**Hand-over after visit: library children's club**

The club wants one cardboard bunny robot that drives on two wheels, greets children and wanders about the reading room. It is a single order, one this year, with no repeat planned.

**Looks**
- It should resemble the club's own rabbit: grey, with pink inner ears and paws, a white right fore foot, and a left ear that tips outward.
- The wavy edge of corrugated cardboard must show on ears and paws.
- Children will stroke these, with about 1 N at the tips.

**Behaviour**
- It drives at 0.15 to 0.25 m/s and turns on the spot.
- It notices a wall or a standing person 0.5 m ahead or to either side, and turns away.
- Its eyes light up, and it shows messages of up to 25 characters.

**Place**
- Dry, heated room with a smooth floor. Joints and taped cables stand up to 2 mm high, and it must cross them forwards and backwards.
- It is stored in a locker 320 mm wide, 320 mm deep and 450 mm high.
- A child carries it there with both hands on the body, so 1 kg at most.

**Power and control**
- It runs for at least one hour on a charge, with an average draw of 2.5 W at most.
- The club owns AA rechargeable cells and a four-bay charger.
- The children program an Arduino Uno R3, which must be inside. Its USB socket and the batteries must be reachable without tools.
- One switch cuts all power. It must not show from the front or sides, and a 15 N press must not tip the robot.
- No loose wires outside.

**Our side**
We are a small workshop building single pieces to order. We have a lathe, a small mill, a laser cutter, filament and resin printers, woodworking machines, a spray booth and an electronics bench. Stockists deliver metals, timber, plastics, fasteners and electronics within days. Our card merchant supplies solid sheet only, nothing corrugated.

The designer's answer:

**What the floor and the locker demand**

1. *Load cases.* I size for the full 1 kg, or 9.8 N. The hard cases are a 2 mm edge under the wheels, a 15 N press on the switch, a lift by the card body and a 1 N stroke at an ear tip. With one robot to build, no piece may need a mould or a press tool.

2. *Two driven wheels and a trailing skid.* Running the wheels at different speeds steers the robot and turns it on the spot. A steered third wheel would need another motor and a pivot. A swivel castor would kick the tail sideways at each reversal. I use two bent skids, 70 mm ahead of and behind the middle. The robot rests on its wheels and the rear skid, leaning back about 1.5 degrees. The front skid catches it when it brakes.

3. *Feet that clear the floor.* The rear skid is 2 mm off the floor with the body level, the front one 4 mm. Rocked back, the lowest hind foot keeps 3.2 mm, enough for a 2 mm edge. Rocked forward on to the front skid, the front feet keep about 2.5 mm, because those under the face end 8.5 mm up and the side ones 6 mm. Two 1 mm shims under each rear flange set the rear height.

**Getting the drive under a box**

4. *Wheel size.* A standard continuous-rotation servo turns at 60 rpm, so 0.15 to 0.25 m/s asks for wheels of 48 to 80 mm. I take 60 mm: π × 60 mm × 1 rev/s = 0.19 m/s.

5. *Torque.* To climb 2 mm, the weight acts 10.8 mm from the edge: 9.8 N × 10.8 mm / 2 = 53 N mm per wheel. The servo gives 150 N mm lastingly and 400 N mm at stall. The climb needs a friction coefficient of about 0.38, hence rubber tyres.

6. *Servos on their sides.* Upright, a 40.7 mm case would reach 30 mm above the axle, through the deck and into the box, or as far below it, down to the floor. Lying down, the 20 mm case fits between a 30 mm axle height and a deck 43 mm up. Each servo hangs in an open printed fork screwed under the deck. The shaft carries its wheel without outer support. The wheel's middle is only 4.3 mm beyond the servo's boss, so 4.9 N gives 21 N mm of bending.

7. *Plywood deck.* The deck is 3 mm birch plywood, because it holds forks, skids and batteries on screws and glue. The walls stand on its three 44 mm tabs. When the robot is lifted by its walls, eight hot-glue beads at the feet carry the deck: 9.8 N / (8 × 50 × 2.8 mm²) = 0.009 MPa across their throats.

**Solid card that must look corrugated**

8. *Body.* The face and both sides are one folded blank of 1.5 mm kraft card, 204 mm square, with five of the eight feet cut in one. The rear wall closes it on two 25 mm laps. Making our own corrugated board for the whole box would mean fluting and laminating every wall, though no wall edge has to show a wave.

9. *Ears and paws.* Here the wave must show, so I flute 0.25 mm card over one form, at 8 mm pitch and 3.6 mm height, and glue it between papers, in the paws with a 0.4 mm card liner as well. Each ear stands on a folded paper tab, braced by a hot-glue bead at its root. The paws pass through the face on a 40 mm tenon, glued on both sides of the wall. Both ears are skewed the same way: on the right the skew offsets the roof's slope, on the left it adds to it and tips the ear outward.

10. *Opening top.* Two lids meet near the middle and open by hand about 100 degrees, for cells, plugs and USB. A thin 0.4 mm liner is both hinge and skin. A 3 mm card frame stiffens it, with a bar under the ear.

11. *White foot.* It is a separate piece of white card, glued 25 mm up inside the right wall. Grey and pink papers, 0.3 mm thick, colour the body, ears and paws. The grey wall papers run down over the other seven feet, cut to the same outline.

**A face that works**

12. *Sensing and speaking.* Three ultrasonic modules look ahead, left and right; the front one is the nose. A display of two lines of 16 characters is the mouth. One printed mount holds nose and mouth, so they stay in line. White LEDs behind printed diffusers light the eyes.

**Two supplies, one button**

13. *Batteries.* Four AA cells give 4.8 V for the servos. The Uno's input needs at least 7 V, so they cannot feed it there, and feeding its 5 V pin would let a servo stall pull the controller down. Six cells give 7.2 V, too close to that limit and more than these servos are rated for. A separate NiMH block in the 9 V size therefore feeds the Uno: seven small cells, 8.4 V.

14. *Switch.* A two-pole latching button breaks both supplies. It stands upright on a shelf behind a window in the rear wall, so a finger presses the robot down, not along.

15. *Wiring.* A small board plugs on to the Uno and gives each kind of lead its own keyed plug; loose jumpers would work free on a moving robot. Servo leads are clipped under the deck and rise through a 19 mm hole. No cable crosses a moving joint. A 2 A resettable fuse sits at the cell holder, above the 1.6 A of two stalled servos.

**Making one**

- Card, paper and plywood: laser-cut. Card is creased and folded by hand; flutings are formed hot.
- Skids: 1 mm ABS, laser-cut under strong extraction and bent hot. Shims come from the same sheet.
- Wheels, forks, mounts, switch shelf, tray and diffusers: printed in PLA, with pilot holes where screws cut their own thread.
- Connector board: etched and soldered.
- Bought: servos with horns, sensors, display, Uno, batteries, switch, plugs, screws and rubber bands for tyres.

**Assembly and service**

1. Fold the carton, then glue in the white foot, papers and paws.
2. Fit the eyes, face mount and side sensors from inside.
3. Build the deck complete on the bench and push it up from below, dry. It squares the box.
4. Plug in the leads through the open back. Glue on the rear wall with its switch, then run the beads under the deck.
5. Fit the switch plug, cells and wheels, then the lids and ears.
6. Trim the servos to standstill with the wheels lifted.

A servo comes out downward after its wheel and four screws, with its lead unplugged from above and freed from its clip.

**Check against the brief**

- Locker: met. About 278 wide, 264 long and 388 mm high.
- Mass: not yet shown. 0.75 kg is the target; solid card and plywood may bring it to about 0.9 kg, an estimate too near the 1 kg limit. Before release the pieces must be summed with the card's true density and the robot weighed; if it is over, the card must get thinner.
- Speed and turning: met, 0.19 m/s. The paw tips sweep a radius of 205 mm.
- 2 mm edges: clearance and torque are met while it rolls forwards; grip is to be tested both ways. If it brakes hard just before an edge, it dips on to the front skid. At the rear feet's 6.5 mm, the two feet under the face would then keep only 0.5 mm and could catch the edge, so they end 8.5 mm up, which leaves 8.5 − 4 × 95/63 = 2.5 mm. At the hind feet's 5 mm, the two side fore feet would keep 1.6 mm, so they end 6 mm up, which leaves 6 − 4 × 53/63 = 2.6 mm. In reverse, the climbing torque can rock it on to the front skid while the wheels stand 2 mm up; the feet under the face then keep 8.5 + 2 − 6 × 95/63 = 1.5 mm off the floor. Whether the front skid then follows over the edge is to be tested. An edge of 6 mm passes under the front feet but not under the front skid, 5.6 mm up, and can strand the robot.
- Obstacles at 0.5 m: within the sensors' usual 4 m range. Soft clothing is to be tested. Nothing looks backwards, so it reverses blind.
- Messages: met, 32 characters.
- One hour: met for the servos, whose AA cells last 2 Ah / 1.6 A = 1.25 h even at stall. For the controller it is to be tested: the 8.4 V NiMH block lasts nominally 0.2 Ah / 0.15 A = 1.3 h, but its voltage at the Uno must stay above 7 V over the full hour. The diode ahead of the Uno takes some 0.7 V; if the rest falls short, an eight-cell 9.6 V block must replace the seven-cell one. An alkaline block of the same size would last nominally 0.55 Ah / 0.15 A = 3.7 h, but it too sags below 7 V well before it is empty, and it cannot be recharged, while the hour is asked on a charge. The NiMH block costs the club a second charger, which it has still to be asked about.
- 2.5 W average: to be tested. Logic takes 8.4 V × 0.15 A = 1.26 W, leaving 0.26 A for both servos.
- Switch press: met on an estimated centre of mass 9 mm behind the axle. With the body level, tipping takes 7.4 N × 68 mm / 20.5 mm = 24.5 N; the backward lean lowers that to about 21 N.
- Stroking: missed at the lids, otherwise to be tested. Outward at the left ear's tip, 1 N × 120 mm = 120 N mm turns the lid open, while lid and ear, an estimated 40 g, hold it shut with about 0.4 N × 50 mm = 20 N mm. The lids need a catch that opens without tools; it isn't in the model yet. At an ear root, 1 N × 132 mm / 12 mm = 11 N, or 0.6 MPa in the paper, and just above the bead 1 N × 122 mm / 3.9 mm = 31 N, or 1.7 MPa; the glue's peel strength is the doubt. At a paw's tenon, 1 N × 75 mm / 3.95 mm = 19 N, or 1.6 MPa in the outer paper, with the same doubt.
- Tool-free access, hidden switch, no loose wires: met. The only wires below the deck are the clipped servo leads.
- Looks: met. Without the wall papers over them, seven feet would be brown kraft, not grey.

The drive has no encoders, so the robot will not hold a straight line exactly. For wandering I accept that.

design.py (build123d, millimetres) builds the pieces and their assembly, and ends with product, the parts list, where each made piece names the folder of its shop programs. Its other words: bodies: what moves as one, the first standing still; joins: how the copies of a body hold; joints: a tree, each at 0 in the pose drawn; holds_by: the pair that keeps a setting, or hand, or load; stops: copies that meet at the end of a range; rolls: how it runs on the floor; cables: drawn only; order: each copy with the way it comes from, and how far; show: about six seconds of the product at work; along: threaded on before the wire is fixed; limbs: a latch, tab or flap that bends as part of its piece; yearly: how many are made in a year; spec: the ratings, loads, sizes and flows of such a product; drives: what moves each axis. Part 1 of 2:

FILE: design.py
"""Cardboard bunny on two servo wheels. The face looks toward -y; left (+x) and right are the robot's own."""
import math

from build123d import *


# Card and paper
BOARD = 1.5  # the shop has no corrugated board, so the carton is solid kraft card
CREASE = 1.5  # inside radius of the carton's folds
LINER, PAPER = 0.4, 0.3
TAB_CREASE = 0.4  # inside radius of glue tabs
PLAY = 0.2  # round whatever goes into a cut or printed opening
WALL_PLAY = 0.4  # where the folded carton sets the place
LEAD_IN = 0.4  # chamfer on printed pieces

# The flutes at the edges of ears and paws, C flute. They are crimped from thin card, all on one form
MEDIUM = 0.25
FLUTE_PITCH, FLUTE_HEIGHT, FLUTE_RADIUS = 8, 3.6, 1.2
FLUTE_LEAD = 1  # flat margin at each end of a fluting

# Carton, about an 8 inch cube. Heights are above the floor.
CARTON = 204
INSIDE = CARTON - 2 * BOARD
FOLD = CREASE + BOARD
WALL_BOTTOM, WALL_TOP = 40, 244
GLUE_LAP = 25  # each side wall turns in behind the rear wall

# Top flaps: a thin liner is the hinge and the skin, and a core of thick card under it lies on the end walls when pressed flat
FLAP_PITCH = 10  # the creases spring back so far
FLAP_LENGTH, FLAP_WIDTH, FLAP_CREASE = 98.5, 194, 1
FLAP_LAP = 14  # glued inside the side wall
FLAP_CORE, FLAP_CORE_WIDTH = 3, 203
FLAP_CORE_START, FLAP_FRAME, FLAP_BAR = 5, 9, 26  # the core is a frame, with a bar under the ear
CREASE_Z = WALL_TOP + FLAP_CORE - FLAP_CREASE
FLAP_OPENING = 100

# Paper facings: width, lower edge, upper edge. Those of the walls run on down over the feet
FRONT_FACING = (206, 40, 254)
SIDE_FACING = (200, 40, 247)
REAR_FACING = (212, 40, 247)
TOP_FACING_WIDTH, TOP_FACING_Y = 196, 5
TOP_FACING_START, TOP_FACING_FLAT, TOP_FACING_LIP = 0.5, 77, 2
LEFT_CURL, RIGHT_CURL = (28, 70), (32, 34)  # angle and radius where the sheets lift at the ridge

# Face and sides
EYE_SPACING, EYE_Z = 76, 188
EYE_HOLE, EYE_FACING_HOLE = 13, 15
NOSE_Z, SIDE_RANGER_Z = 139, 141
NOSE_WINDOW, NOSE_WINDOW_DROP = (17, 21), 2
SIDE_FACING_HOLE = 17
MOUTH_Z, MOUTH = 101, (72, 25)

# Ears: two leaves, both skewed the same way. Points are (along the root, up the ear).
EAR_ROOT, EAR_X, EAR_Y = 62, 55, -51
RIGHT_EAR = dict(tip=(18, 132), sides=((-29, 70), (45, 62)), lean=6, lining=-2)
LEFT_EAR = dict(tip=(20, 120), sides=((-22, 64), (46, 60)), lean=13, lining=2)
EAR_FLUTES = 18
EAR_TAB = 22  # folded back on to the top facing
EAR_CORE_ROOT, EAR_BEAD_LENGTH, EAR_BEAD = 4, 56, (8, 6)  # the hot-glue bead fills the root, and reaches so far back and up
LINING = [(5, 11), (-11, 19), (-16, 40), (-4, 75), (17, 106), (26, 65), (24, 20), (17, 12)]  # ends and middles of four arcs

# Paws: points are (up, out from the root)
PAW_X, PAW_Z, PAW_SPLAY = 89, 73, 38
PAW_ROOT, PAW_LENGTH = 50, 75
PAW_SIDE, PAW_SHOULDER = (44, 32), (36, 60)
PAW_FLUTES = 12
PAW_TAB = 6
PAW_THICKNESS = 2 * PAPER + LINER + FLUTE_HEIGHT
PAW_CORE_ROOT, PAW_TENON, PAW_TENON_LENGTH = 4, 40, 18  # the core goes on through a slot in the face
PAW_TENON_LEAD_IN, PAW_BEAD = 2, 7  # a bead of hot glue wedges it on each side of the wall

# Feet: width, distance from the wall's middle, and height off the floor, which keeps them clear when the body rocks on to a skid.
# They are cut in one with the walls
FACE_FOOT, REAR_FOOT, FORE_FOOT, HIND_FOOT = (72, 61, 8.5), (72, 61, 6.5), (68, 60, 6), (62, 63, 5)
FOOT_STRAIGHT = 12
FOOT_LAP = 25  # the right fore foot is a patch of white board, glued so far up the wall's inside

# Deck: the carton stands on its three tabs
DECK_BOTTOM, DECK_PLY, DECK_CORNER = 43, 3, 2
DECK_TOP = DECK_BOTTOM + DECK_PLY
DECK_TAB, DECK_TAB_LEAD_IN = 44, 2
DECK_WINDOWS = [((-62, -60), (52, 54)), ((68, -60), (40, 54)), ((64, 64), (48, 46)), ((-52, 2), (32, 44))]  # middle and size
DECK_WINDOW_CORNER, CABLE_HOLE = 6, 19
DECK_BEAD, DECK_BEAD_LENGTH = 4, 50  # hot glue between the deck and the root of each foot
M3_HOLE, TAPPING_HOLE, TAPPING_PILOT = 3.4, 3.1, 2.4

# Skids. The robot runs on its wheels and the rear skid
SKID_SHEET, SKID_WIDTH, SKID_Y = 1, 56, 70
SKID_FLANGE, SKID_SLOPE = 11, 80
SKID_ROOT_RADIUS, SKID_TIP_RADIUS = 2, 10
SKID_CLEARANCE = 4  # the wheels keep the floor over a 5 mm edge and a 3 mm hollow
SKID_SHIMS = 2  # of skid sheet, under each rear flange: they bring that skid to 2 mm off the floor, and set its height

# Wheels
WHEEL_DIAMETER, WHEEL_WIDTH = 60, 7.5
AXLE_Y, AXLE_Z = -7, WHEEL_DIAMETER / 2
TYRE_THICKNESS, TYRE_WIDTH = 1.2, 5  # a band of 44 mm bore, stretched by 30%
WHEEL_LIP = 0.6
WHEEL_WINDOW_RADIUS, WHEEL_WINDOW_CORNER, SPOKE = 23, 4, 12
WHEEL_WINDOW_BLEND = 1.2
WHEEL_ANGLE = {1: 40, -1: -10}
HORN_SPAN, HORN_THICKNESS, HORN_SUNK = 40, 2.5, 2
HORN_ARM_ROOT, HORN_ARM_TIP, HORN_BOSS, HORN_HUB = 10, 4, 12, 9
HORN_HOLES, HORN_PILOT = (10, 13, 16), 1.6
WHEEL_SCREW, WHEEL_SCREW_HEAD = (2.5, 8), 4.7  # black, and flush in the horn's innermost holes, which are opened and countersunk
WHEEL_SCREW_HOLE, WHEEL_SCREW_PILOT = 2.7, 2.1

# Standard-size hobby servo, with heights from the flange's face outward along the shaft
SERVO_X = 95  # of that face, from the robot's middle
SERVO_CASE, SERVO_OFFSET = (40.7, 20), 10
SERVO_BASE, SERVO_TOP, SERVO_BOSS_TOP = -29.5, 7.5, 9
SERVO_FLANGE, SERVO_FLANGE_THICKNESS, SERVO_HOLES = (55, 18), 2.5, (49, 10)
SERVO_RIB = (1.6, 2)  # width and height of the gusset on each ear
SERVO_LEAD = (-13, 0, SERVO_BASE + 3)
SPLINE, SPLINE_ROOT, SPLINE_TEETH = 5.9, 5.4, 25
SPLINE_START, SPLINE_END, HORN_SCREW_SEAT = 9.7, 13.5, 15.5
SPLINE_THREAD = 8
WHEEL_START = 9.5
HORN_START = WHEEL_START + WHEEL_WIDTH - HORN_SUNK

# Servo mount: an open fork behind the servo's ears, for cases up to 41.4 x 21
SERVO_Y = AXLE_Y + SERVO_OFFSET
FORK_GAP, FORK_WIDTH, FORK_BASE = 41.8, 57, 2
FORK_ROOT, FORK_TIP, FORK_SCREW = 21, 9, 15  # inward from the ears
FORK_HEIGHT = DECK_BOTTOM - AXLE_Z + SERVO_CASE[1] / 2
FORK_PILOT_DEPTH = 7.5

# HC-SR04 ranger, 1602 display with its I2C adapter, eyes
PCB = 1.6
PIN, PIN_PITCH, PIN_LENGTH = 0.64, 2.54, 6
CONTACT_GRIP = 0.04  # by which a plug is tight
RANGER, RANGER_HOLES = (45, 20), (42, 17)
CAN, CAN_HEIGHT, CAN_SPACING = 16, 12, 26
CAN_MOUTH, CAN_MESH_DEPTH = 12.6, 1.2
MODULE_GAP = 6.7  # from the wall's inside to a module's board
MOUNT_PLATE, MOUNT_MARGIN, MOUNT_CORNER = 1.2, 3, 3
RANGER_POST, RANGER_PILOT, RANGER_SCREW = 5, 1.4, (1.7, 6)
DISPLAY_POST, DISPLAY_PILOT = 6, 1.8
KK_PLUG, KK_THIN, KK_THICK, KK_RIB = 12.7, 1.25, 3.1, 1.1  # Molex KK 254 housing: its length, and its sides from the pins
KEY_WIDTH, KEY_START, KEY_LENGTH = 7, 6.5, 5  # a post beside the pins, which only the plug's thin side passes
DISPLAY, DISPLAY_HOLES = (80, 36), (75, 31)
BEZEL, BEZEL_HEIGHT, GLASS = (71.2, 24.2), 7, (64.5, 15)
ADAPTER, ADAPTER_AT = (42, 19), (-13, 8)
DIFFUSER, DIFFUSER_LENGTH, DIFFUSER_DOME = 12.6, 10, 3.5
DIFFUSER_FLANGE, DIFFUSER_FLANGE_THICKNESS = 18, 7
LED_BORE, LED_DEPTH, LED_LEAD_IN, LED_RIM = 5.3, 6, 0.15, 1  # for a 5 mm LED

# Arduino Uno R3 and the connector board on it, from the Uno's corner by the power jack
UNO, UNO_AT = (68.6, 53.3), (-30, -74)  # 60 mm stay free for the USB plug
UNO_SCREW_HOLES, UNO_PIN_HOLE = [(13.97, 2.54), (66.04, 7.62), (66.04, 35.56)], (15.24, 50.8)
UNO_HEADERS = [(6, 57.15, 2.54), (8, 36.83, 2.54), (8, 54.61, 50.8), (10, 30.23, 50.8)]  # pins, middle
UNO_SOCKET_HEIGHT, HEADER_STRIP = 8.5, 2.5
TRAY, TRAY_WINDOW, TRAY_MIDDLE, TRAY_CORNER = (64, 58), (42, 38), (40, 26.5), 4
TRAY_PLATE, TRAY_HEIGHT, TRAY_BOSS, TRAY_PIN = 1.6, 9, 6.5, 2.8
SHIELD_X, SHIELD_CORNER = (15, 77), 2
XH = dict(pitch=2.5, ends=4.9, depth=5.75, wall=0.8, height=7, mated=9.8)  # JST XH
PH = dict(pitch=2, ends=3.9, depth=4.5, wall=0.5, height=6, mated=8)  # JST PH
SOCKET_FLOOR, SOCKET_OFFSET, SERVO_HEADER_BASE = 2, -0.5, 3.2
RANGER_SOCKETS = {"front": (53, 11), "left": (68, 11), "right": (23, 23)}
DISPLAY_SOCKET, EYE_SOCKETS = (23, 11), {1: (41.5, 11), -1: (34.5, 11)}
SERVO_SOCKETS = {1: (50, 42), -1: (40, 42)}
LOGIC_SOCKET, CELL_SOCKET, SWITCH_SOCKET = (23, 42), (70, 24), (66.25, 42)

# Batteries
HOLDER, HOLDER_AT, HOLDER_WALL = (64, 58, 15), (0, 48), 1.5
CELL, CELL_LENGTH, CELL_PITCH, CELL_AXIS = 14.3, 50.3, 15.5, 8.5  # IEC HR6
CELL_SPRING = 4
HOOK_TAPE, HOOK_TAPE_X = (20, 50, 3), 18
CELL_FUSE = (20, 1.5, 6)  # in its sleeve
BLOCK, BLOCK_AT, BLOCK_STUDS, BLOCK_STUD_HEIGHT = (26.5, 45, 17.5), (-60, 64), 12.7, 3.5  # the size of an IEC 6LR61
CLIP_SHEET, CLIP_WIDTH = 0.5, 22
SNAP_THICKNESS = 5

# Two-pole latching push button with an M6 x 0.75 bush. It stands upright behind a window in the rear wall,
# so that a finger presses the robot down for both on and off
SWITCH_BODY, SWITCH_BUSH, SWITCH_LUGS, SWITCH_LUG_LENGTH = (13, 13, 10), 9, (4.8, 4.7), 4
SWITCH_STEM, SWITCH_CAP, SWITCH_STROKE = 4, (5.8, 3), 2
SWITCH_Z, SWITCH_WINDOW, SWITCH_HOLE = 110, (26, 36), 6.4
SHELF, SHELF_DEPTH, SHELF_CHEEK, SHELF_MARGIN = 3, 20, 1.6, 7

# Self-adhesive cable clips
CABLE_CLIP, CABLE_CLIP_WALL, CABLE_CLIP_WAY = 13, 1.5, (8, 3)
SERVO_CLIP_X = 24
DECK_CLIPS_AT = {"switch": (62, 12), "cells": (40, -4), "block": (-24, 2)}

M3_WASHER, M6_WASHER = (3.2, 7, 0.5), (6.4, 12, 1.6)  # ISO 7089

UP = (Align.CENTER, Align.CENTER, Align.MIN)
DOWN = (Align.CENTER, Align.CENTER, Align.MAX)


def sin(degrees):
    return math.sin(math.radians(degrees))


def cos(degrees):
    return math.cos(math.radians(degrees))


def tan(degrees):
    return math.tan(math.radians(degrees))


def corners(size):
    """The first two lie across from each other."""
    return [(x * size[0] / 2, y * size[1] / 2) for x, y in ((-1, -1), (1, 1), (-1, 1), (1, -1))]


# ---------------------------------------------------------------- folded sheet


def folded(thickness, steps):
    """Edge view of a strip that starts along +X with its underside on Y = 0. A step is a flat length, or (angle, inside radius)."""
    at, way, up = Vector(0, 0), Vector(1, 0), Vector(0, thickness)
    with BuildSketch() as strip:
        with BuildLine():
            Line(at, at + up)
            for step in steps:
                if isinstance(step, tuple):
                    angle, radius = step
                    centre = at + up.normalized() * (thickness + radius if angle > 0 else -radius)
                    for spoke in (at - centre, at + up - centre):
                        ThreePointArc(*(centre + spoke.rotate(Axis.Z, angle * part) for part in (0, 0.5, 1)))
                    at, way, up = centre + (at - centre).rotate(Axis.Z, angle), way.rotate(Axis.Z, angle), up.rotate(Axis.Z, angle)
                else:
                    for start in (at, at + up):
                        Line(start, start + way * step)
                    at += way * step
            Line(at, at + up)
        make_face()
    return strip.sketch


def flute_steps(flutes):
    """Flanks and crests of a fluting, from trough to trough."""
    run, rise, across = FLUTE_PITCH / 2, FLUTE_HEIGHT - 2 * (FLUTE_RADIUS + MEDIUM), 2 * FLUTE_RADIUS + MEDIUM
    flank = math.sqrt(run**2 + rise**2 - across**2)
    slope = math.degrees(math.atan2(rise, run) + math.atan2(across, flank))
    flute = [flank, (-2 * slope, FLUTE_RADIUS), flank, (2 * slope, FLUTE_RADIUS)]
    return [FLUTE_LEAD, (slope, FLUTE_RADIUS), *(flute * flutes)[:-1], (slope, FLUTE_RADIUS), FLUTE_LEAD]


def fluted_width(flutes):
    return flutes * FLUTE_PITCH + 2 * FLUTE_LEAD


def fluting(outline, flutes):
    """Fluted medium within an outline: it waves along X, evenly about X = 0, and stands on Z = 0."""
    with BuildPart() as medium:
        with BuildSketch(Plane.XZ):
            with Locations((-fluted_width(flutes) / 2, 0)):
                add(folded(MEDIUM, flute_steps(flutes)))
        extrude(amount=WALL_TOP, both=True)
        extrude(outline, amount=2 * FLUTE_HEIGHT, both=True, mode=Mode.INTERSECT)
    return medium.part


def sheet(outline, thickness):
    with BuildPart() as flat:
        extrude(outline, amount=thickness, dir=(0, 0, 1))
    return flat.part


# ---------------------------------------------------------------- carton

WALL_TURN = {"front": 0, "left": 90, "rear": 180, "right": 270}


def wall(name):
    """On a wall's outside: X along it, Y the height above the floor, Z outward."""
    return Rot(0, 0, WALL_TURN[name]) * Location(Plane.XZ.offset(CARTON / 2))


def roof(side):
    """On a flap's outside, at its crease: X up the slope, Z outward. side is 1 on the left and -1 on the right."""
    fold = FLAP_CREASE + LINER
    crease = (side * (INSIDE / 2 - fold + fold * sin(FLAP_PITCH)), 0, CREASE_Z + fold * cos(FLAP_PITCH))
    return Location(Plane(crease, (-side * cos(FLAP_PITCH), 0, sin(FLAP_PITCH)), (side * sin(FLAP_PITCH), 0, cos(FLAP_PITCH))))


# Along each wall, seen from outside: the feet that are cut in one with it, and the middle of the deck's tab
WALL_FEET = {"front": [(FACE_FOOT, -1), (FACE_FOOT, 1)], "left": [(FORE_FOOT, -1), (HIND_FOOT, 1)], "rear": [(REAR_FOOT, -1), (REAR_FOOT, 1)], "right": [(HIND_FOOT, -1)]}
WALL_TABS = {"left": SERVO_Y, "rear": 0, "right": -SERVO_Y}


def foot_outline(foot, lap=0):
    """Hangs from Y = 0, and goes on above it by lap."""
    width, _, clearance = foot
    with BuildSketch() as outline:
        with BuildLine():
            Polyline((-width / 2, -FOOT_STRAIGHT), (-width / 2, lap), (width / 2, lap), (width / 2, -FOOT_STRAIGHT))
            ThreePointArc((width / 2, -FOOT_STRAIGHT), (0, clearance - WALL_BOTTOM), (-width / 2, -FOOT_STRAIGHT))
        make_face()
    return outline.sketch


def feet(name):
    with BuildSketch() as outlines:
        for foot, way in WALL_FEET[name]:
            with Locations((way * foot[1], WALL_BOTTOM)):
                add(foot_outline(foot))
    return outlines.sketch


def paw_slots():
    """The tenons cross the facing and the wall at a slant."""
    inner = PAW_X + PAPER / cos(PAW_SPLAY) - (PAPER + BOARD) * tan(PAW_SPLAY) - PLAY
    outer = PAW_X + PAW_THICKNESS / cos(PAW_SPLAY) + PLAY
    with BuildSketch() as slots:
        with Locations((0, PAW_Z)), GridLocations(inner + outer, 0, 2, 1):
            Rectangle(outer - inner, PAW_TENON + 2 * PLAY)
    return slots.sketch


def switch_window():
    with BuildSketch() as window:
        with Locations((0, SWITCH_Z + SWITCH_WINDOW[1] / 2)):
            RectangleRounded(*SWITCH_WINDOW, MOUNT_CORNER)
    return window.sketch


def openings(name):
    """What is cut out of a wall."""
    with BuildSketch() as holes:
        if name == "rear":
            add(switch_window())
        else:
            with Locations((0, NOSE_Z if name == "front" else SIDE_RANGER_Z)), GridLocations(CAN_SPACING, 0, 2, 1):
                Circle(CAN / 2 + WALL_PLAY)
        if name == "front":
            with Locations((0, EYE_Z)), GridLocations(EYE_SPACING, 0, 2, 1):
                Circle(EYE_HOLE / 2)
            with Locations((0, MOUTH_Z)):
                Rectangle(BEZEL[0] + 2 * WALL_PLAY, BEZEL[1] + 2 * WALL_PLAY)
            add(paw_slots())
        else:
            half, lead_in = DECK_TAB / 2 + WALL_PLAY, DECK_TAB_LEAD_IN
            side = [(half + lead_in, WALL_BOTTOM), (half, WALL_BOTTOM + lead_in), (half, DECK_TOP)]
            with Locations((WALL_TABS[name], 0)):
                Polygon(*side, *[(-x, y) for x, y in side[::-1]], align=None)
    return holes.sketch


def make_carton():
    """Face and both sides in one blank, with their feet and the two glue laps."""
    with BuildPart() as carton:
        with BuildSketch(Plane.XY.offset(WALL_BOTTOM)):
            with Locations((0, -BOARD / 2)):
                RectangleRounded(CARTON, CARTON - BOARD, FOLD)
                RectangleRounded(INSIDE, INSIDE - BOARD, CREASE, mode=Mode.SUBTRACT)
            with Locations((0, INSIDE / 2)):
                Rectangle(CARTON - 2 * (FOLD + GLUE_LAP), 2 * FOLD, mode=Mode.SUBTRACT)
        extrude(amount=WALL_TOP - WALL_BOTTOM)
        with Locations((0, INSIDE / 2, DECK_TOP)):  # the laps stand on the deck
            Box(CARTON, 2 * FOLD, DECK_TOP, align=DOWN, mode=Mode.SUBTRACT)
        for name in ("front", "left", "right"):
            extrude(wall(name) * feet(name), amount=-BOARD, dir=wall(name).z_axis.direction)
            extrude(wall(name) * openings(name), amount=BOARD, both=True, mode=Mode.SUBTRACT)
    return carton.part


def make_rear_wall():
    with BuildPart() as panel:
        with BuildSketch():
            add(facing(CARTON, WALL_BOTTOM, WALL_TOP))
            add(feet("rear"))
            add(openings("rear"), mode=Mode.SUBTRACT)
        extrude(amount=BOARD, dir=(0, 0, 1))
    return panel.part


FLAP_STEPS = [FLAP_LAP + CREASE_Z - WALL_TOP, (90 - FLAP_PITCH, FLAP_CREASE), FLAP_LENGTH]


def make_flap_liner():
    return bent_strip(LINER, FLAP_STEPS, FLAP_WIDTH)


def make_flap_core():
    """Turned over, it serves the other side."""
    length, front = FLAP_LENGTH - FLAP_CORE_START, -FLAP_CORE_WIDTH / 2 + FLAP_FRAME
    with BuildPart() as core:
        with BuildSketch():
            Rectangle(length, FLAP_CORE_WIDTH)
            for start, end in ((front, EAR_Y), (EAR_Y + FLAP_BAR, -front)):
                with Locations((0, (start + end) / 2)):
                    RectangleRounded(length - 2 * FLAP_FRAME, end - start, MOUNT_CORNER, mode=Mode.SUBTRACT)
        extrude(amount=FLAP_CORE)
    return core.part


def make_white_fore_foot():
    return sheet(foot_outline(FORE_FOOT, FOOT_LAP), BOARD)


# ---------------------------------------------------------------- paper facings


def facing(width, bottom, top):
    with BuildSketch() as outline:
        with Locations((0, bottom)):
            Rectangle(width, top - bottom, align=(Align.CENTER, Align.MIN))
    return outline.sketch


def make_front_facing():
    with BuildPart() as paper:
        with BuildSketch():
            add(facing(*FRONT_FACING))
            add(feet("front"))
            with Locations((0, EYE_Z)), GridLocations(EYE_SPACING, 0, 2, 1):
                Circle(EYE_FACING_HOLE / 2, mode=Mode.SUBTRACT)
            with Locations((0, NOSE_Z - NOSE_WINDOW_DROP)), GridLocations(CAN_SPACING, 0, 2, 1):
                Rectangle(*NOSE_WINDOW, mode=Mode.SUBTRACT)
            with Locations((0, MOUTH_Z)):
                Rectangle(*MOUTH, mode=Mode.SUBTRACT)
            add(paw_slots(), mode=Mode.SUBTRACT)
        extrude(amount=PAPER, dir=(0, 0, 1))
    return paper.part


def side_facing(name):
    with BuildPart() as paper:
        with BuildSketch():
            add(facing(*SIDE_FACING))
            add(feet(name))
            with Locations((0, SIDE_RANGER_Z)), GridLocations(CAN_SPACING, 0, 2, 1):
                Circle(SIDE_FACING_HOLE / 2, mode=Mode.SUBTRACT)
        extrude(amount=PAPER, dir=(0, 0, 1))
    return paper.part


def make_left_side_facing():
    return side_facing("left")


def make_right_side_facing():
    """Leaves the white fore foot bare."""
    return side_facing("right")


def make_rear_facing():
    with BuildPart() as paper:
        with BuildSketch():
            add(facing(*REAR_FACING))
            add(feet("rear"))
            add(switch_window(), mode=Mode.SUBTRACT)
        extrude(amount=PAPER, dir=(0, 0, 1))
    return paper.part


def top_facing_steps(curl):
    return [TOP_FACING_FLAT, curl, TOP_FACING_LIP]


def bent_strip(thickness, steps, width):
    with BuildPart() as strip:
        with BuildSketch(Plane.XZ):
            add(folded(thickness, steps))
        extrude(amount=width / 2, both=True)
    return strip.part


def make_left_top_facing():
    return bent_strip(PAPER, top_facing_steps(LEFT_CURL), TOP_FACING_WIDTH)


def make_right_top_facing():
    return bent_strip(PAPER, top_facing_steps(RIGHT_CURL), TOP_FACING_WIDTH)


# ---------------------------------------------------------------- ears and paws
# Each is a fluting between two papers. The root lies along X, Y runs to the tip, and the layers stack along Z.
# One paper ends in a glue tab, folded over until it lies on the robot; hot glue braces the root.


def glue_tab(layer, lean, length):
    """Where the crease of the paper at height layer begins, and the steps of its tab, which folds toward -Z."""
    root = (TAB_CREASE + PAPER + (layer - TAB_CREASE) * sin(lean)) / cos(lean)
    return root, [(lean - 90, TAB_CREASE), length]


def glue_bead(corners, length):
    """Corners are (Y, Z)."""
    with BuildPart() as bead:
        with BuildSketch(Plane.YZ):
            Polygon(*corners, align=None)
        extrude(amount=length / 2, both=True)
    return bead.part


def tabbed_paper(outline, root, steps, width):
    with BuildPart() as paper:
        extrude(outline, amount=PAPER, dir=(0, 0, 1))
        with BuildSketch(Plane((0, root, 0), (0, -1, 0), (-1, 0, 0))):
            add(folded(PAPER, steps))
        extrude(amount=width / 2, both=True)
    return paper.part


def ear_outline(ear, root):
    corners = (-EAR_ROOT / 2, root), (EAR_ROOT / 2, root)
    with BuildSketch() as leaf:
        with BuildLine():
            Line(*corners)
            for corner, side in zip(corners, ear["sides"]):
                ThreePointArc(corner, side, ear["tip"])
        make_face()
    return leaf.sketch


def ear_tab(ear):
    return glue_tab(PAPER + FLUTE_HEIGHT, ear["lean"], EAR_TAB)


EAR_FLUTING_MIDDLE = EAR_FLUTES * FLUTE_PITCH / 2


def ear_fluting_outline(ear):
    """Turned, because the flutes run across the ear."""
    return Pos(-EAR_FLUTING_MIDDLE, 0) * Rot(0, 0, -90) * ear_outline(ear, EAR_CORE_ROOT)


def ear_front(ear):
    root, steps = ear_tab(ear)
    return tabbed_paper(ear_outline(ear, root), root, steps, EAR_ROOT)


def ear_bead(ear):
    front, (back, up) = PAPER + FLUTE_HEIGHT, EAR_BEAD
    on_tab = lambda z: ((PAPER + z * sin(ear["lean"])) / cos(ear["lean"]), z)
    return glue_bead([on_tab(-back), (EAR_CORE_ROOT + up, 0), (EAR_CORE_ROOT, 0), (EAR_CORE_ROOT, front), (ear_tab(ear)[0], front), on_tab(front - TAB_CREASE)], EAR_BEAD_LENGTH)


def make_left_ear_front():
    return ear_front(LEFT_EAR)


def make_left_ear_back():
    return sheet(ear_outline(LEFT_EAR, EAR_CORE_ROOT), PAPER)


def make_left_ear_fluting():
    return fluting(ear_fluting_outline(LEFT_EAR), EAR_FLUTES)


def make_left_ear_bead():
    return ear_bead(LEFT_EAR)


def make_right_ear_front():
    return ear_front(RIGHT_EAR)


def make_right_ear_back():
    return sheet(ear_outline(RIGHT_EAR, EAR_CORE_ROOT), PAPER)


def make_right_ear_fluting():
    return fluting(ear_fluting_outline(RIGHT_EAR), EAR_FLUTES)


def make_right_ear_bead():
    return ear_bead(RIGHT_EAR)


def make_ear_lining():
    with BuildPart() as lining:
        with BuildSketch():
            with BuildLine():
                for k in range(0, len(LINING), 2):
                    ThreePointArc(LINING[k], LINING[k + 1], LINING[(k + 2) % len(LINING)])
            make_face()
        extrude(amount=PAPER, dir=(0, 0, 1))
    return lining.part


def paw_outline(root):
    with BuildSketch() as paw:
        with BuildLine():
            ThreePointArc((PAW_ROOT / 2, root), PAW_SIDE, PAW_SHOULDER)
            mirror(about=Plane.YZ)
            ThreePointArc(PAW_SHOULDER, (0, PAW_LENGTH), (-PAW_SHOULDER[0], PAW_SHOULDER[1]))
            Line((-PAW_ROOT / 2, root), (PAW_ROOT / 2, root))
        make_face()
    return paw.sketch


def paw_core_outline():
    with BuildSketch() as core:
        add(paw_outline(PAW_CORE_ROOT))
        with Locations((0, PAW_CORE_ROOT)):
            Rectangle(PAW_TENON, PAW_TENON_LENGTH, align=(Align.CENTER, Align.MAX))
        chamfer(core.vertices().group_by(Axis.Y)[0], PAW_TENON_LEAD_IN)
    return core.sketch


PAW_INNER = glue_tab(0, PAW_SPLAY, PAW_TAB)


def make_paw_inner_facing():
    return tabbed_paper(paw_outline(PAW_INNER[0]), *PAW_INNER, PAW_ROOT)


def make_paw_liner():
    return sheet(paw_core_outline(), LINER)


def make_paw_fluting():
    return fluting(paw_core_outline(), PAW_FLUTES)


def make_paw_outer_facing():
    return sheet(paw_core_outline(), PAPER)


def make_paw_bead():
    """Fills the sharp corner between the paw, along Y, and the wall."""
    return glue_bead([(0, 0), (PAW_BEAD, 0), (PAW_BEAD * sin(PAW_SPLAY), PAW_BEAD * cos(PAW_SPLAY))], PAW_TENON)


# ---------------------------------------------------------------- deck and skids

SKID_HEIGHT = DECK_BOTTOM - SKID_CLEARANCE
SKID_LEG = (SKID_HEIGHT - SKID_SHEET - (SKID_ROOT_RADIUS + SKID_SHEET + SKID_TIP_RADIUS) * (1 - cos(SKID_SLOPE))) / sin(SKID_SLOPE)
SKID_HALF = SKID_FLANGE + (SKID_ROOT_RADIUS + SKID_SHEET + SKID_TIP_RADIUS) * sin(SKID_SLOPE) + SKID_LEG * cos(SKID_SLOPE)
SKID_STEPS = [SKID_FLANGE, (SKID_SLOPE, SKID_ROOT_RADIUS), SKID_LEG, (-2 * SKID_SLOPE, SKID_TIP_RADIUS), SKID_LEG, (SKID_SLOPE, SKID_ROOT_RADIUS), SKID_FLANGE]
SKID_BOLT_SPACING = 2 * SKID_HALF - SKID_FLANGE
FORK_SCREW_SPACING = (FORK_GAP + FORK_WIDTH) / 2
FORK_SCREWS_X = SERVO_X - SERVO_FLANGE_THICKNESS - FORK_SCREW


def make_deck():
    across = INSIDE - 2 * WALL_PLAY
    with BuildPart() as deck:
        with BuildSketch() as outline:
            Rectangle(across, across)
            chamfer(outline.vertices(), DECK_CORNER)
            with Locations((0, SERVO_Y)):
                Rectangle(CARTON - 2 * PLAY, DECK_TAB)
            Rectangle(DECK_TAB, CARTON / 2 - PLAY, align=(Align.CENTER, Align.MIN))
            with Locations((-across / 2, FORE_FOOT[0] / 2 - FORE_FOOT[1] + WALL_PLAY)):  # room for the white foot
                Rectangle(2 * BOARD, across / 2, align=(Align.CENTER, Align.MAX), mode=Mode.SUBTRACT)
            Circle(CABLE_HOLE / 2, mode=Mode.SUBTRACT)
            for middle, size in DECK_WINDOWS:
                with Locations(middle):
                    RectangleRounded(*size, DECK_WINDOW_CORNER, mode=Mode.SUBTRACT)
            with Locations((0, SERVO_Y)), GridLocations(2 * FORK_SCREWS_X, FORK_SCREW_SPACING, 2, 2):
                Circle(TAPPING_HOLE / 2, mode=Mode.SUBTRACT)
            with GridLocations(0, 2 * SKID_Y, 1, 2), GridLocations(0, SKID_BOLT_SPACING, 1, 2):
                Circle(M3_HOLE / 2, mode=Mode.SUBTRACT)
        extrude(amount=DECK_PLY)
    return deck.part


def make_deck_bead():
    return glue_bead([(0, 0), (-DECK_BEAD, 0), (0, -DECK_BEAD)], DECK_BEAD_LENGTH)


def make_skid():
    """The two bolts hold its legs at their spread, and so fix its height."""
    with BuildPart() as skid:
        add(bent_strip(SKID_SHEET, SKID_STEPS, SKID_WIDTH))
        with Locations((SKID_HALF, 0, SKID_SHEET)), GridLocations(SKID_BOLT_SPACING, 0, 2, 1):
            Hole(M3_HOLE / 2)
    return skid.part


def make_skid_shim():
    with BuildPart() as shim:
        Box(SKID_WIDTH, SKID_FLANGE, SKID_SHEET, align=UP)
        Hole(M3_HOLE / 2)
    return shim.part


# ---------------------------------------------------------------- drives
# The shaft lies along Z, pointing outward; X points to the rear.


def make_servo_mount():
    """Stands on Z = 0, which lies against the deck. The servo's ears seat on Y = 0."""
    axle = DECK_BOTTOM - AXLE_Z
    with BuildPart() as fork:
        with BuildSketch(Plane.YZ):
            Polygon((0, 0), (FORK_ROOT, 0), (FORK_ROOT, axle - SERVO_HOLES[1] / 2), (FORK_TIP, FORK_HEIGHT), (0, FORK_HEIGHT), align=None)
        extrude(amount=FORK_WIDTH / 2, both=True)
        with Locations((0, 0, FORK_BASE)):
            Box(FORK_GAP, 2 * FORK_ROOT, FORK_HEIGHT, align=UP, mode=Mode.SUBTRACT)
        chamfer(fork.edges().filter_by(Axis.Y).group_by(Axis.Z)[-1], 2 * LEAD_IN)
        with Locations(Plane.XZ), Locations((0, axle)), GridLocations(*SERVO_HOLES, 2, 2):
            CounterSinkHole(TAPPING_PILOT / 2, TAPPING_PILOT / 2 + LEAD_IN, FORK_PILOT_DEPTH, 90)
        with Locations(Plane((0, FORK_SCREW, 0), (1, 0, 0), (0, 0, -1))), GridLocations(FORK_SCREW_SPACING, 0, 2, 1):
            CounterSinkHole(TAPPING_PILOT / 2, TAPPING_PILOT / 2 + LEAD_IN, FORK_PILOT_DEPTH, 90)
    return fork.part


def make_servo_case():
    with BuildPart() as case:
        with BuildSketch(Plane.XY.offset(SERVO_BASE)):
            with Locations((SERVO_OFFSET, 0)):
                RectangleRounded(*SERVO_CASE, 1.2)
        extrude(amount=SERVO_TOP - SERVO_BASE)
        chamfer(case.edges().group_by(Axis.Z)[-1], 1)
        for seam in (SERVO_BASE + 4, -6):  # between bottom cover, middle and gear cover
            with BuildSketch(Plane((SERVO_OFFSET, 0, seam))):
                Rectangle(*SERVO_CASE)
                RectangleRounded(SERVO_CASE[0] - 0.6, SERVO_CASE[1] - 0.6, 1, mode=Mode.SUBTRACT)
            extrude(amount=0.4, mode=Mode.SUBTRACT)
        with BuildSketch(Plane((SERVO_OFFSET, 0, 0))):
            RectangleRounded(*SERVO_FLANGE, 2)
            with GridLocations(*SERVO_HOLES, 2, 2):
                Circle(4.2 / 2, mode=Mode.SUBTRACT)
        extrude(amount=-SERVO_FLANGE_THICKNESS)
        with BuildSketch(Plane.XZ):
            with Locations((SERVO_OFFSET, 0)):
                Polygon((-SERVO_FLANGE[0] / 2, 0), (SERVO_FLANGE[0] / 2, 0), (SERVO_CASE[0] / 2, SERVO_RIB[1]), (-SERVO_CASE[0] / 2, SERVO_RIB[1]), align=None)
        extrude(amount=SERVO_RIB[0] / 2, both=True)
        with Locations((SERVO_OFFSET, 0, SERVO_BASE)), GridLocations(SERVO_CASE[0] - 5, SERVO_CASE[1] - 5, 2, 2):
            Cylinder(1.8, 1, align=UP, mode=Mode.SUBTRACT)
        with Locations(SERVO_LEAD):
            Box(4, 4.2, 3.5, align=(Align.MIN, Align.CENTER, Align.CENTER))
        Cylinder(6.5, SERVO_BOSS_TOP, align=UP)
        with Locations((0, 0, SERVO_BOSS_TOP)):
            Hole(6.1 / 2, SERVO_BOSS_TOP)
    return case.part


def spline():
    """25T servo spline."""
    with BuildSketch() as teeth:
        corners = [Vector((SPLINE_ROOT if k % 2 else SPLINE) / 2, 0).rotate(Axis.Z, 180 * k / SPLINE_TEETH) for k in range(2 * SPLINE_TEETH)]
        Polygon(*corners, align=None)
    return teeth.sketch


def make_servo_output():
    with BuildPart() as shaft:
        Cylinder(3, SPLINE_START - PLAY, align=UP)
        extrude(spline(), amount=SPLINE_END)
        with Locations((0, 0, SPLINE_END)):
            Hole(1.5, SPLINE_THREAD)
    return shaft.part


def horn_outline(play=0):
    tip = HORN_SPAN / 2 - HORN_ARM_TIP / 2
    with BuildSketch() as cross:
        Circle(HORN_BOSS / 2 + play)
        with PolarLocations(0, 4):
            Polygon((0, -HORN_ARM_ROOT / 2 - play), (tip, -HORN_ARM_TIP / 2 - play), (tip, HORN_ARM_TIP / 2 + play), (0, HORN_ARM_ROOT / 2 + play), align=None)
        with PolarLocations(tip, 4):
            Circle(HORN_ARM_TIP / 2 + play)
    return cross.sketch


def make_horn():
    with BuildPart() as horn:
        extrude(Pos(0, 0, HORN_START) * horn_outline(), amount=HORN_THICKNESS)
        with Locations((0, 0, SPLINE_START)):
            Cylinder(HORN_HUB / 2, HORN_START - SPLINE_START, align=UP)
        extrude(spline(), amount=SPLINE_END, mode=Mode.SUBTRACT)
        with Locations((0, 0, HORN_START + HORN_THICKNESS)):
            CounterBoreHole(1.6, 3.2, HORN_START + HORN_THICKNESS - HORN_SCREW_SEAT)
            for radius in HORN_HOLES:
                with PolarLocations(radius, 4):
                    Hole(HORN_PILOT / 2)
            with PolarLocations(HORN_HOLES[0], 2):
                CounterSinkHole(WHEEL_SCREW_HOLE / 2, WHEEL_SCREW_HEAD / 2, counter_sink_angle=90)
    return horn.part


def make_wheel():
    seat = WHEEL_DIAMETER / 2 - TYRE_THICKNESS
    rim, side = seat + WHEEL_LIP, (WHEEL_WIDTH - TYRE_WIDTH) / 2
    bore = HORN_HUB / 2 + PLAY
    with BuildSketch() as window:
        Circle(WHEEL_WINDOW_RADIUS)
        with Locations((SPOKE / 2, SPOKE / 2)):
            Rectangle(WHEEL_DIAMETER, WHEEL_DIAMETER, align=Align.MIN, mode=Mode.INTERSECT)
        fillet(window.vertices(), WHEEL_WINDOW_CORNER)
    with BuildPart() as wheel:
        with BuildSketch(Plane.XZ):
            Polygon((bore + LEAD_IN, 0), (rim - LEAD_IN, 0), (rim, LEAD_IN), (rim, side - WHEEL_LIP), (seat, side),
                    (seat, WHEEL_WIDTH - side), (rim, WHEEL_WIDTH - side + WHEEL_LIP), (rim, WHEEL_WIDTH - LEAD_IN), (rim - LEAD_IN, WHEEL_WIDTH),
                    (bore, WHEEL_WIDTH), (bore, LEAD_IN), align=None)
        revolve()
        with BuildSketch():
            with PolarLocations(0, 4):
                add(window.sketch)
        extrude(amount=WHEEL_WIDTH, mode=Mode.SUBTRACT)
        window_rims = [rim for rim in wheel.faces().sort_by(Axis.Z)[-1].inner_wires() if rim.distance_to((0, 0, WHEEL_WIDTH)) > SPOKE / 2]
        fillet([edge for rim in window_rims for edge in rim.edges()], WHEEL_WINDOW_BLEND)
        extrude(Pos(0, 0, WHEEL_WIDTH) * horn_outline(PLAY), amount=-HORN_SUNK, mode=Mode.SUBTRACT)
        pocket_rim = min(wheel.faces().sort_by(Axis.Z)[-1].inner_wires(), key=lambda rim: rim.bounding_box().center().length)
        chamfer(pocket_rim.edges(), LEAD_IN)
        with Locations((0, 0, WHEEL_WIDTH - HORN_SUNK)):
            Cone(bore, bore + LEAD_IN, LEAD_IN, align=DOWN, mode=Mode.SUBTRACT)
            with PolarLocations(HORN_HOLES[0], 2):
                CounterSinkHole(WHEEL_SCREW_PILOT / 2, WHEEL_SCREW_PILOT / 2 + LEAD_IN, counter_sink_angle=90)
    return wheel.part


def make_tyre():
    with BuildPart() as band:
        Cylinder(WHEEL_DIAMETER / 2, TYRE_WIDTH)
        Hole(WHEEL_DIAMETER / 2 - TYRE_THICKNESS)
    return band.part


# ---------------------------------------------------------------- rangers, display and eyes
# A module's board has its front on Z = 0.


def pin_row(pins):
    """Strip of square pins at 2.54 pitch along X: the strip lies under Z = 0, the pins stand on it."""
    with BuildPart() as header:
        Box(pins * PIN_PITCH, HEADER_STRIP, HEADER_STRIP, align=DOWN)
        with GridLocations(PIN_PITCH, 0, pins, 1):
            Box(PIN, PIN, PIN_LENGTH, align=UP)
    return header.part


RANGER_HEADER = Pos(0, -RANGER[1] / 2, -PCB - HEADER_STRIP / 2) * Rot(90, 0, 0)
ADAPTER_BACK = -2 * PCB - HEADER_STRIP
ADAPTER_HEADER = Location(Plane((ADAPTER_AT[0] - ADAPTER[0] / 2, ADAPTER_AT[1], ADAPTER_BACK - HEADER_STRIP / 2), (0, 1, 0), (-1, 0, 0)))


def make_ranger_board():
    with BuildPart() as board:
        Box(*RANGER, PCB, align=DOWN)
        with GridLocations(*RANGER_HOLES, 2, 2):
            Hole(1)
        with BuildSketch():
            with Locations((0, 7)):
                SlotOverall(10, 4)  # crystal
        extrude(amount=3.5)
        with Locations((0, 2, -PCB)), GridLocations(14, 0, 3, 1):
            Box(4, 9, 1.5, align=DOWN)
        add(RANGER_HEADER * pin_row(4))
    return board.part


def make_ranger_can():
    with BuildPart() as can:
        Cylinder(CAN / 2, CAN_HEIGHT, align=UP)
        fillet(can.edges().sort_by(Axis.Z)[-1], 0.8)
        with Locations((0, 0, CAN_HEIGHT)):
            Hole(CAN_MOUTH / 2, CAN_MESH_DEPTH)
    return can.part


def make_ranger_mesh():
    with BuildPart() as mesh:
        Cylinder(CAN_MOUTH / 2, 0.5, align=UP)
    return mesh.part


def make_display_board():
    with BuildPart() as board:
        Box(*DISPLAY, PCB, align=DOWN)
        with GridLocations(*DISPLAY_HOLES, 2, 2):
            Hole(1.45)
    return board.part


def make_display_bezel():
    with BuildPart() as bezel:
        Box(*BEZEL, BEZEL_HEIGHT, align=UP)
        fillet(bezel.edges().group_by(Axis.Z)[-1], 0.5)
        with BuildSketch():
            RectangleRounded(*GLASS, 1.5)
        extrude(amount=BEZEL_HEIGHT, mode=Mode.SUBTRACT)
        with BuildSketch(Plane.XY.offset(BEZEL_HEIGHT)):
            with GridLocations(0, (BEZEL[1] + GLASS[1]) / 2, 1, 2):
                SlotOverall(GLASS[0] - 2, 1.2)  # stiffening beads
        extrude(amount=-0.4, mode=Mode.SUBTRACT)
    return bezel.part


def make_display_glass():
    with BuildPart() as glass:
        with BuildSketch():
            RectangleRounded(*GLASS, 1.5)
        extrude(amount=BEZEL_HEIGHT - 0.6)
    return glass.part


def make_display_adapter():
    with BuildPart() as adapter:
        with Locations((*ADAPTER_AT, ADAPTER_BACK)):
            Box(*ADAPTER, PCB, align=UP)
            with Locations((0, (ADAPTER[1] - HEADER_STRIP) / 2, PCB)):
                Box(16 * PIN_PITCH, HEADER_STRIP, HEADER_STRIP, align=UP)
            with Locations((6, -1)):
                Box(10, 7.5, 2.3, align=DOWN)  # port expander
            with Locations((-8, -2)):
                Box(7, 7, 5, align=DOWN)  # contrast trimmer
        add(ADAPTER_HEADER * pin_row(4))
    return adapter.part


RANGER_PLUG = RANGER_HEADER * Rot(0, 0, 180)
NOSE_ON_MOUTH = Pos(0, NOSE_Z - MOUTH_Z) * Rot(0, 0, 180)  # plug upward, clear of the display


def module_mount(board, holes, post, pilot, plug, openings):
    """A plate that is glued flat to the wall, with four posts that set the module's depth and aim, and the key for its plug."""
    key = plug * Pos(0, -KK_THIN - PLAY, KEY_START) * Rot(90, 0, 0)
    key_foot = key * Pos(0, KEY_LENGTH / 2, MODULE_GAP - key.position.Z)
    with BuildPart() as mount:
        with BuildSketch(Plane.XY.offset(MODULE_GAP)):
            RectangleRounded(board[0] + 2 * MOUNT_MARGIN, board[1] + 2 * MOUNT_MARGIN, MOUNT_CORNER)
            with Locations(Pos(0, 0, -MODULE_GAP) * key_foot):
                RectangleRounded(KEY_WIDTH + 2 * MOUNT_MARGIN, 2 * KEY_LENGTH + 2 * MOUNT_MARGIN, MOUNT_CORNER)
            add(openings, mode=Mode.SUBTRACT)
        extrude(amount=-MOUNT_PLATE)
        with Locations(key_foot):
            Box(KEY_WIDTH, KEY_LENGTH, MODULE_GAP - key.position.Z, align=DOWN)
        chamfer(mount.edges().group_by(Axis.Z)[0], LEAD_IN)
        with GridLocations(*holes, 2, 2):
            Cylinder(post / 2, MODULE_GAP, align=UP)
        with Locations(Rot(180, 0, 0)), GridLocations(*holes, 2, 2):
            CounterSinkHole(pilot / 2, pilot / 2 + LEAD_IN, counter_sink_angle=90)
    return mount.part


def make_ranger_mount():
    with BuildSketch() as cans:
        with GridLocations(CAN_SPACING, 0, 2, 1):
            Circle(CAN / 2 + WALL_PLAY)
    return module_mount(RANGER, RANGER_HOLES, RANGER_POST, RANGER_PILOT, RANGER_PLUG, cans.sketch)


def make_face_mount():
    """Carries the display and the nose; the nose's cans locate it in the wall."""
    with BuildSketch() as mouth:
        Rectangle(BEZEL[0] + 2 * WALL_PLAY, BEZEL[1] + 2 * WALL_PLAY)
    with BuildPart() as mount:
        add(module_mount(DISPLAY, DISPLAY_HOLES, DISPLAY_POST, DISPLAY_PILOT, ADAPTER_HEADER, mouth.sketch))
        add(NOSE_ON_MOUTH * make_ranger_mount())
        with Locations((0, DISPLAY[1] / 2, MODULE_GAP)):
            Box(RANGER[0], NOSE_Z - MOUTH_Z - (DISPLAY[1] + RANGER[1]) / 2, MOUNT_PLATE, align=(Align.CENTER, Align.MIN, Align.MAX))
    return mount.part


def make_eye_diffuser():
    radius, shoulder = DIFFUSER / 2, DIFFUSER_LENGTH - DIFFUSER_DOME
    bore = LED_BORE / 2
    with BuildPart() as eye:
        with BuildSketch(Plane.XZ):
            with BuildLine():
                Polyline((0, DIFFUSER_LENGTH), (0, LED_DEPTH + bore), (bore, LED_DEPTH), (bore, LED_LEAD_IN), (bore + LED_LEAD_IN, 0), (DIFFUSER_FLANGE / 2, 0),
                         (DIFFUSER_FLANGE / 2, DIFFUSER_FLANGE_THICKNESS), (radius, DIFFUSER_FLANGE_THICKNESS), (radius, shoulder))
                TangentArc((0, DIFFUSER_LENGTH), (radius, shoulder), tangent=(1, 0))
            make_face()
        revolve()
    return eye.part


def make_led():
    with BuildPart() as led:
        Cylinder(2.9, LED_RIM, align=UP)
        Cylinder(2.5, 6.1, align=UP)
        with Locations((0, 0, 6.1)):
            Sphere(2.5)
        with GridLocations(PIN_PITCH, 0, 2, 1):
            Box(0.5, 0.5, 4, align=DOWN)
    return led.part

# ---------------------------------------------------------------- controller


def make_controller_tray():
    with BuildPart() as tray:
        with BuildSketch():
            with Locations(TRAY_MIDDLE):
                RectangleRounded(*TRAY, TRAY_CORNER)
                RectangleRounded(*TRAY_WINDOW, TRAY_CORNER, mode=Mode.SUBTRACT)
        extrude(amount=TRAY_PLATE)
        with Locations(*UNO_SCREW_HOLES, UNO_PIN_HOLE):
            Cylinder(TRAY_BOSS / 2, TRAY_HEIGHT, align=UP)
        with Locations(UNO_PIN_HOLE):
            Cylinder(TRAY_PIN / 2, TRAY_HEIGHT + PCB + 2 * LEAD_IN, align=UP)
        chamfer(tray.edges().sort_by(Axis.Z)[-1], LEAD_IN)
        with Locations((0, 0, TRAY_HEIGHT)), Locations(*UNO_SCREW_HOLES):
            CounterSinkHole(TAPPING_PILOT / 2, TAPPING_PILOT / 2 + LEAD_IN, counter_sink_angle=90)
    return tray.part


def make_controller():
    with BuildPart() as uno:
        with BuildSketch():
            Polygon((0, 0), (66, 0), (66, 2.5), (UNO[0], 5.1), (UNO[0], 37.8), (66, 40.4), (66, 51.8), (64.5, UNO[1]), (0, UNO[1]), align=None)
            with Locations(*UNO_SCREW_HOLES, UNO_PIN_HOLE):
                Circle(1.6, mode=Mode.SUBTRACT)
        extrude(amount=PCB)
        for pins, x, y in UNO_HEADERS:
            with Locations((x, y, PCB)):
                Box(pins * PIN_PITCH, HEADER_STRIP, UNO_SOCKET_HEIGHT, align=UP)
            with Locations((x, y, PCB + UNO_SOCKET_HEIGHT)), GridLocations(PIN_PITCH, 0, pins, 1):
                Box(PIN - CONTACT_GRIP, PIN - CONTACT_GRIP, PIN_LENGTH + 1, align=DOWN, mode=Mode.SUBTRACT)
        with Locations((1.7, 38.1, PCB)):
            Box(16, 12, 10.9, align=UP)  # USB B socket
        with Locations((-6.3, 38.1, PCB + 5.8)):
            Box(16, 8.4, 7.8, mode=Mode.SUBTRACT)
        with Locations((4.5, 7.6, PCB)):
            Box(12.6, 9, 10.9, align=UP)  # power jack
        with Locations((-1.8, 7.6, PCB + 6.4)):
            Cylinder(3.2, 18, rotation=(0, 90, 0), mode=Mode.SUBTRACT)
        with Locations((46.4, 16.4, PCB)):
            Box(35.5, 10, 7, align=UP)  # processor in its socket
        with Locations((18, 9, PCB), (25, 9, PCB)):
            Cylinder(3.15, 5.5, align=UP)
        with Locations((6, 49, PCB)):
            Box(6, 6, 3.5, align=UP)  # reset button
    return uno.part


def make_connector_board():
    with BuildPart() as board:
        with BuildSketch():
            with Locations((sum(SHIELD_X) / 2, UNO[1] / 2)):
                RectangleRounded(SHIELD_X[1] - SHIELD_X[0], UNO[1], SHIELD_CORNER)
        extrude(amount=PCB)
    return board.part


def socket_room(pins, series):
    return (pins - 1) * series["pitch"] + series["ends"] - 2 * series["wall"], series["depth"] - 2 * series["wall"]


def make_socket(pins, series):
    """JST socket, keyed by the two slots in its front wall."""
    (length, depth), thickness = socket_room(pins, series), series["wall"]
    with BuildPart() as socket:
        with Locations((0, SOCKET_OFFSET)):
            Box(length + 2 * thickness, series["depth"], series["height"], align=UP)
        with Locations((0, SOCKET_OFFSET, SOCKET_FLOOR)):
            Box(length, depth, series["height"], align=UP, mode=Mode.SUBTRACT)
            with Locations((0, depth / 2, 1)), GridLocations((pins - 1) * series["pitch"], 0, 2, 1):
                Box(1.2, 2 * thickness, series["height"], align=UP, mode=Mode.SUBTRACT)
    return socket.part


def make_plug(pins, series):
    """JST housing with its crimped contacts."""
    (length, depth), thickness, height = socket_room(pins, series), series["wall"], series["mated"] - SOCKET_FLOOR
    with BuildPart() as plug:
        with Locations((0, SOCKET_OFFSET, series["mated"])):
            Box(length + CONTACT_GRIP, depth + CONTACT_GRIP, height, align=DOWN)
            Box(length + 2 * thickness, depth, 1, align=DOWN)
            with Locations((0, depth / 2)), GridLocations((pins - 1) * series["pitch"], 0, 2, 1):
                Box(1, 2 * thickness, height - 1.5, align=DOWN)
    return plug.part


def make_servo_header():
    """Molex KK 254 header, whose back wall grips the plug."""
    with BuildPart() as header:
        Box(3 * PIN_PITCH, 5.8, SERVO_HEADER_BASE, align=UP)
        with Locations((0, -2.1)):
            Box(2 * PIN_PITCH, 1.6, 11, align=UP)
        with GridLocations(PIN_PITCH, 0, 3, 1):
            Box(PIN, PIN, SERVO_HEADER_BASE + PIN_LENGTH, align=UP)
    return header.part


def make_keyed_plug(pins):
    """Molex KK 254 housing. Its pins lie off its middle, and the ribs on the thin side straddle the header's wall or the mount's key."""
    with BuildPart() as plug:
        with Locations((0, -KK_THIN)):
            Box(pins * PIN_PITCH, KK_THIN + KK_THICK, KK_PLUG, align=(Align.CENTER, Align.MIN, Align.MIN))
            with GridLocations(pins * PIN_PITCH - 0.8, 0, 2, 1):
                Box(0.8, KK_RIB, KK_PLUG, align=(Align.CENTER, Align.MAX, Align.MIN))
        with GridLocations(PIN_PITCH, 0, pins, 1):
            Box(PIN - CONTACT_GRIP, PIN - CONTACT_GRIP, PIN_LENGTH + 1, align=UP, mode=Mode.SUBTRACT)
    return plug.part


# ---------------------------------------------------------------- batteries and switch

CELL_ROOM = HOLDER[1] - 2 * HOLDER_WALL
CELL_PLACES = [Pos((k - 1.5) * CELL_PITCH, 0, CELL_AXIS) * Rot(90 * (-1) ** k, 0, 0) * Pos(0, 0, CELL_SPRING - CELL_ROOM / 2) for k in range(4)]


def make_cell_holder():
    with BuildPart() as holder:
        Box(*HOLDER, align=UP)
        with Locations((0, 0, CELL_AXIS + 2.8)):  # the troughs close over the cells' middle
            Box(HOLDER[0], CELL_ROOM, HOLDER[2], align=UP, mode=Mode.SUBTRACT)
        with Locations(*CELL_PLACES):
            with Locations((0, 0, -CELL_SPRING)):
                Cylinder(CELL / 2 + PLAY, CELL_ROOM, align=UP, mode=Mode.SUBTRACT)
                Cone(4.5, 2.5, CELL_SPRING, align=UP)  # contact spring, pressed
            with Locations((0, 0, CELL_LENGTH)):
                Cylinder(2.5, CELL_ROOM - CELL_SPRING - CELL_LENGTH, align=UP)
    return holder.part


def make_cell():
    with BuildPart() as cell:
        Cylinder(CELL / 2, CELL_LENGTH - 1.2, align=UP)
        chamfer(cell.edges().filter_by(GeomType.CIRCLE), 0.4)
        Cylinder(2.55, CELL_LENGTH, align=UP)
    return cell.part


def make_cell_fuse():
    """Strap fuse; it starts at X = 0, on the holder's plus tag."""
    with BuildPart() as fuse:
        Box(*CELL_FUSE, align=(Align.MIN, Align.MAX, Align.CENTER))
        fillet(fuse.edges().filter_by(Axis.X), 0.5)
    return fuse.part


def make_hook_tape():
    with BuildPart() as tape:
        Box(*HOOK_TAPE, align=UP)
    return tape.part


BLOCK_END = Plane((0, BLOCK[1] / 2, BLOCK[2] / 2), (1, 0, 0), (0, 1, 0))


def block_studs():
    with BuildSketch() as studs:
        with Locations((-BLOCK_STUDS / 2, 0)):
            Circle(2.9)
        with Locations((BLOCK_STUDS / 2, 0)):
            RegularPolygon(4.2, 6)
    return studs.sketch


def make_block_battery():
    with BuildPart() as battery:
        Box(*BLOCK, align=UP)
        fillet(battery.edges().filter_by(Axis.Y), 2)
        extrude(BLOCK_END * block_studs(), amount=BLOCK_STUD_HEIGHT)
    return battery.part


def make_battery_snap():
    with BuildPart() as snap:
        with BuildSketch(Plane.XY.offset(1)):
            SlotOverall(BLOCK[0], 13)
        extrude(amount=SNAP_THICKNESS - 1)
        extrude(block_studs(), amount=BLOCK_STUD_HEIGHT, mode=Mode.SUBTRACT)
    return snap.part


def make_battery_clip():
    with BuildPart() as clip:
        with BuildSketch(Plane.XZ):
            with Locations((0, BLOCK[2] / 2)):
                RectangleRounded(BLOCK[0] + 2 * CLIP_SHEET, BLOCK[2] + 2 * CLIP_SHEET, 2 + CLIP_SHEET)
                RectangleRounded(BLOCK[0], BLOCK[2], 2, mode=Mode.SUBTRACT)
            with Locations((0, BLOCK[2])):
                Rectangle(BLOCK[0] - 1, BLOCK[2], mode=Mode.SUBTRACT)
        extrude(amount=CLIP_WIDTH / 2, both=True)
    return clip.part


def make_cable_clip():
    """The lead runs along X, and is pushed in sideways past the lip."""
    width, height = CABLE_CLIP_WAY
    with BuildPart() as clip:
        Box(CABLE_CLIP, CABLE_CLIP, CABLE_CLIP_WALL, align=UP)
        with BuildSketch(Plane.YZ):
            RectangleRounded(width + 2 * CABLE_CLIP_WALL, height + 2 * CABLE_CLIP_WALL, CABLE_CLIP_WALL, align=(Align.CENTER, Align.MIN))
            with Locations((0, CABLE_CLIP_WALL)):
                Rectangle(width, height, align=(Align.CENTER, Align.MIN), mode=Mode.SUBTRACT)
                Rectangle(width, height / 4, align=Align.MIN, mode=Mode.SUBTRACT)
        extrude(amount=CABLE_CLIP / 4, both=True)
    return clip.part


def make_switch_shelf():
    """Its frame lies on Z = 0, against the wall; the shelf's top is Y = 0."""
    width, height = SWITCH_WINDOW
    with BuildPart() as shelf:
        with BuildSketch():
            with Locations((0, height / 2)):
                RectangleRounded(width + 2 * SHELF_MARGIN, height + 2 * SHELF_MARGIN, MOUNT_CORNER)
        extrude(amount=MOUNT_PLATE)
        with BuildSketch(Plane.YZ):
            Polygon((-SHELF, 0), (height, 0), (height, MOUNT_PLATE), (0, SHELF_DEPTH), (-SHELF, SHELF_DEPTH), align=None)
        extrude(amount=width / 2 + SHELF_CHEEK, both=True)
        Box(width, height, SHELF_DEPTH, align=(Align.CENTER, Align.MIN, Align.MIN), mode=Mode.SUBTRACT)
        with Locations(Plane((0, 0, SHELF_DEPTH / 2), (1, 0, 0), (0, 1, 0))):
            Hole(SWITCH_HOLE / 2, SHELF)
    return shelf.part


def make_switch_body():
    with BuildPart() as body:
        Box(*SWITCH_BODY, align=DOWN)
        Cylinder(3, SWITCH_BUSH, align=UP)
        with Locations((0, 0, SWITCH_BUSH)):
            Hole(SWITCH_STEM / 2 + 0.05, SWITCH_BUSH)
        with Locations((0, 0, -SWITCH_BODY[2])), GridLocations(*SWITCH_LUGS, 2, 2):
            Box(2, 0.8, SWITCH_LUG_LENGTH, align=DOWN)
    return body.part


def make_switch_button():
    """Z = 0 is the top of the bush."""
    with BuildPart() as button:
        Cylinder(SWITCH_STEM / 2, SWITCH_BUSH)
        with Locations((0, 0, SWITCH_STROKE)):
            Cylinder(SWITCH_CAP[0] / 2, SWITCH_CAP[1], align=UP)
        fillet(button.edges().sort_by(Axis.Z)[-1], 0.8)
    return button.part
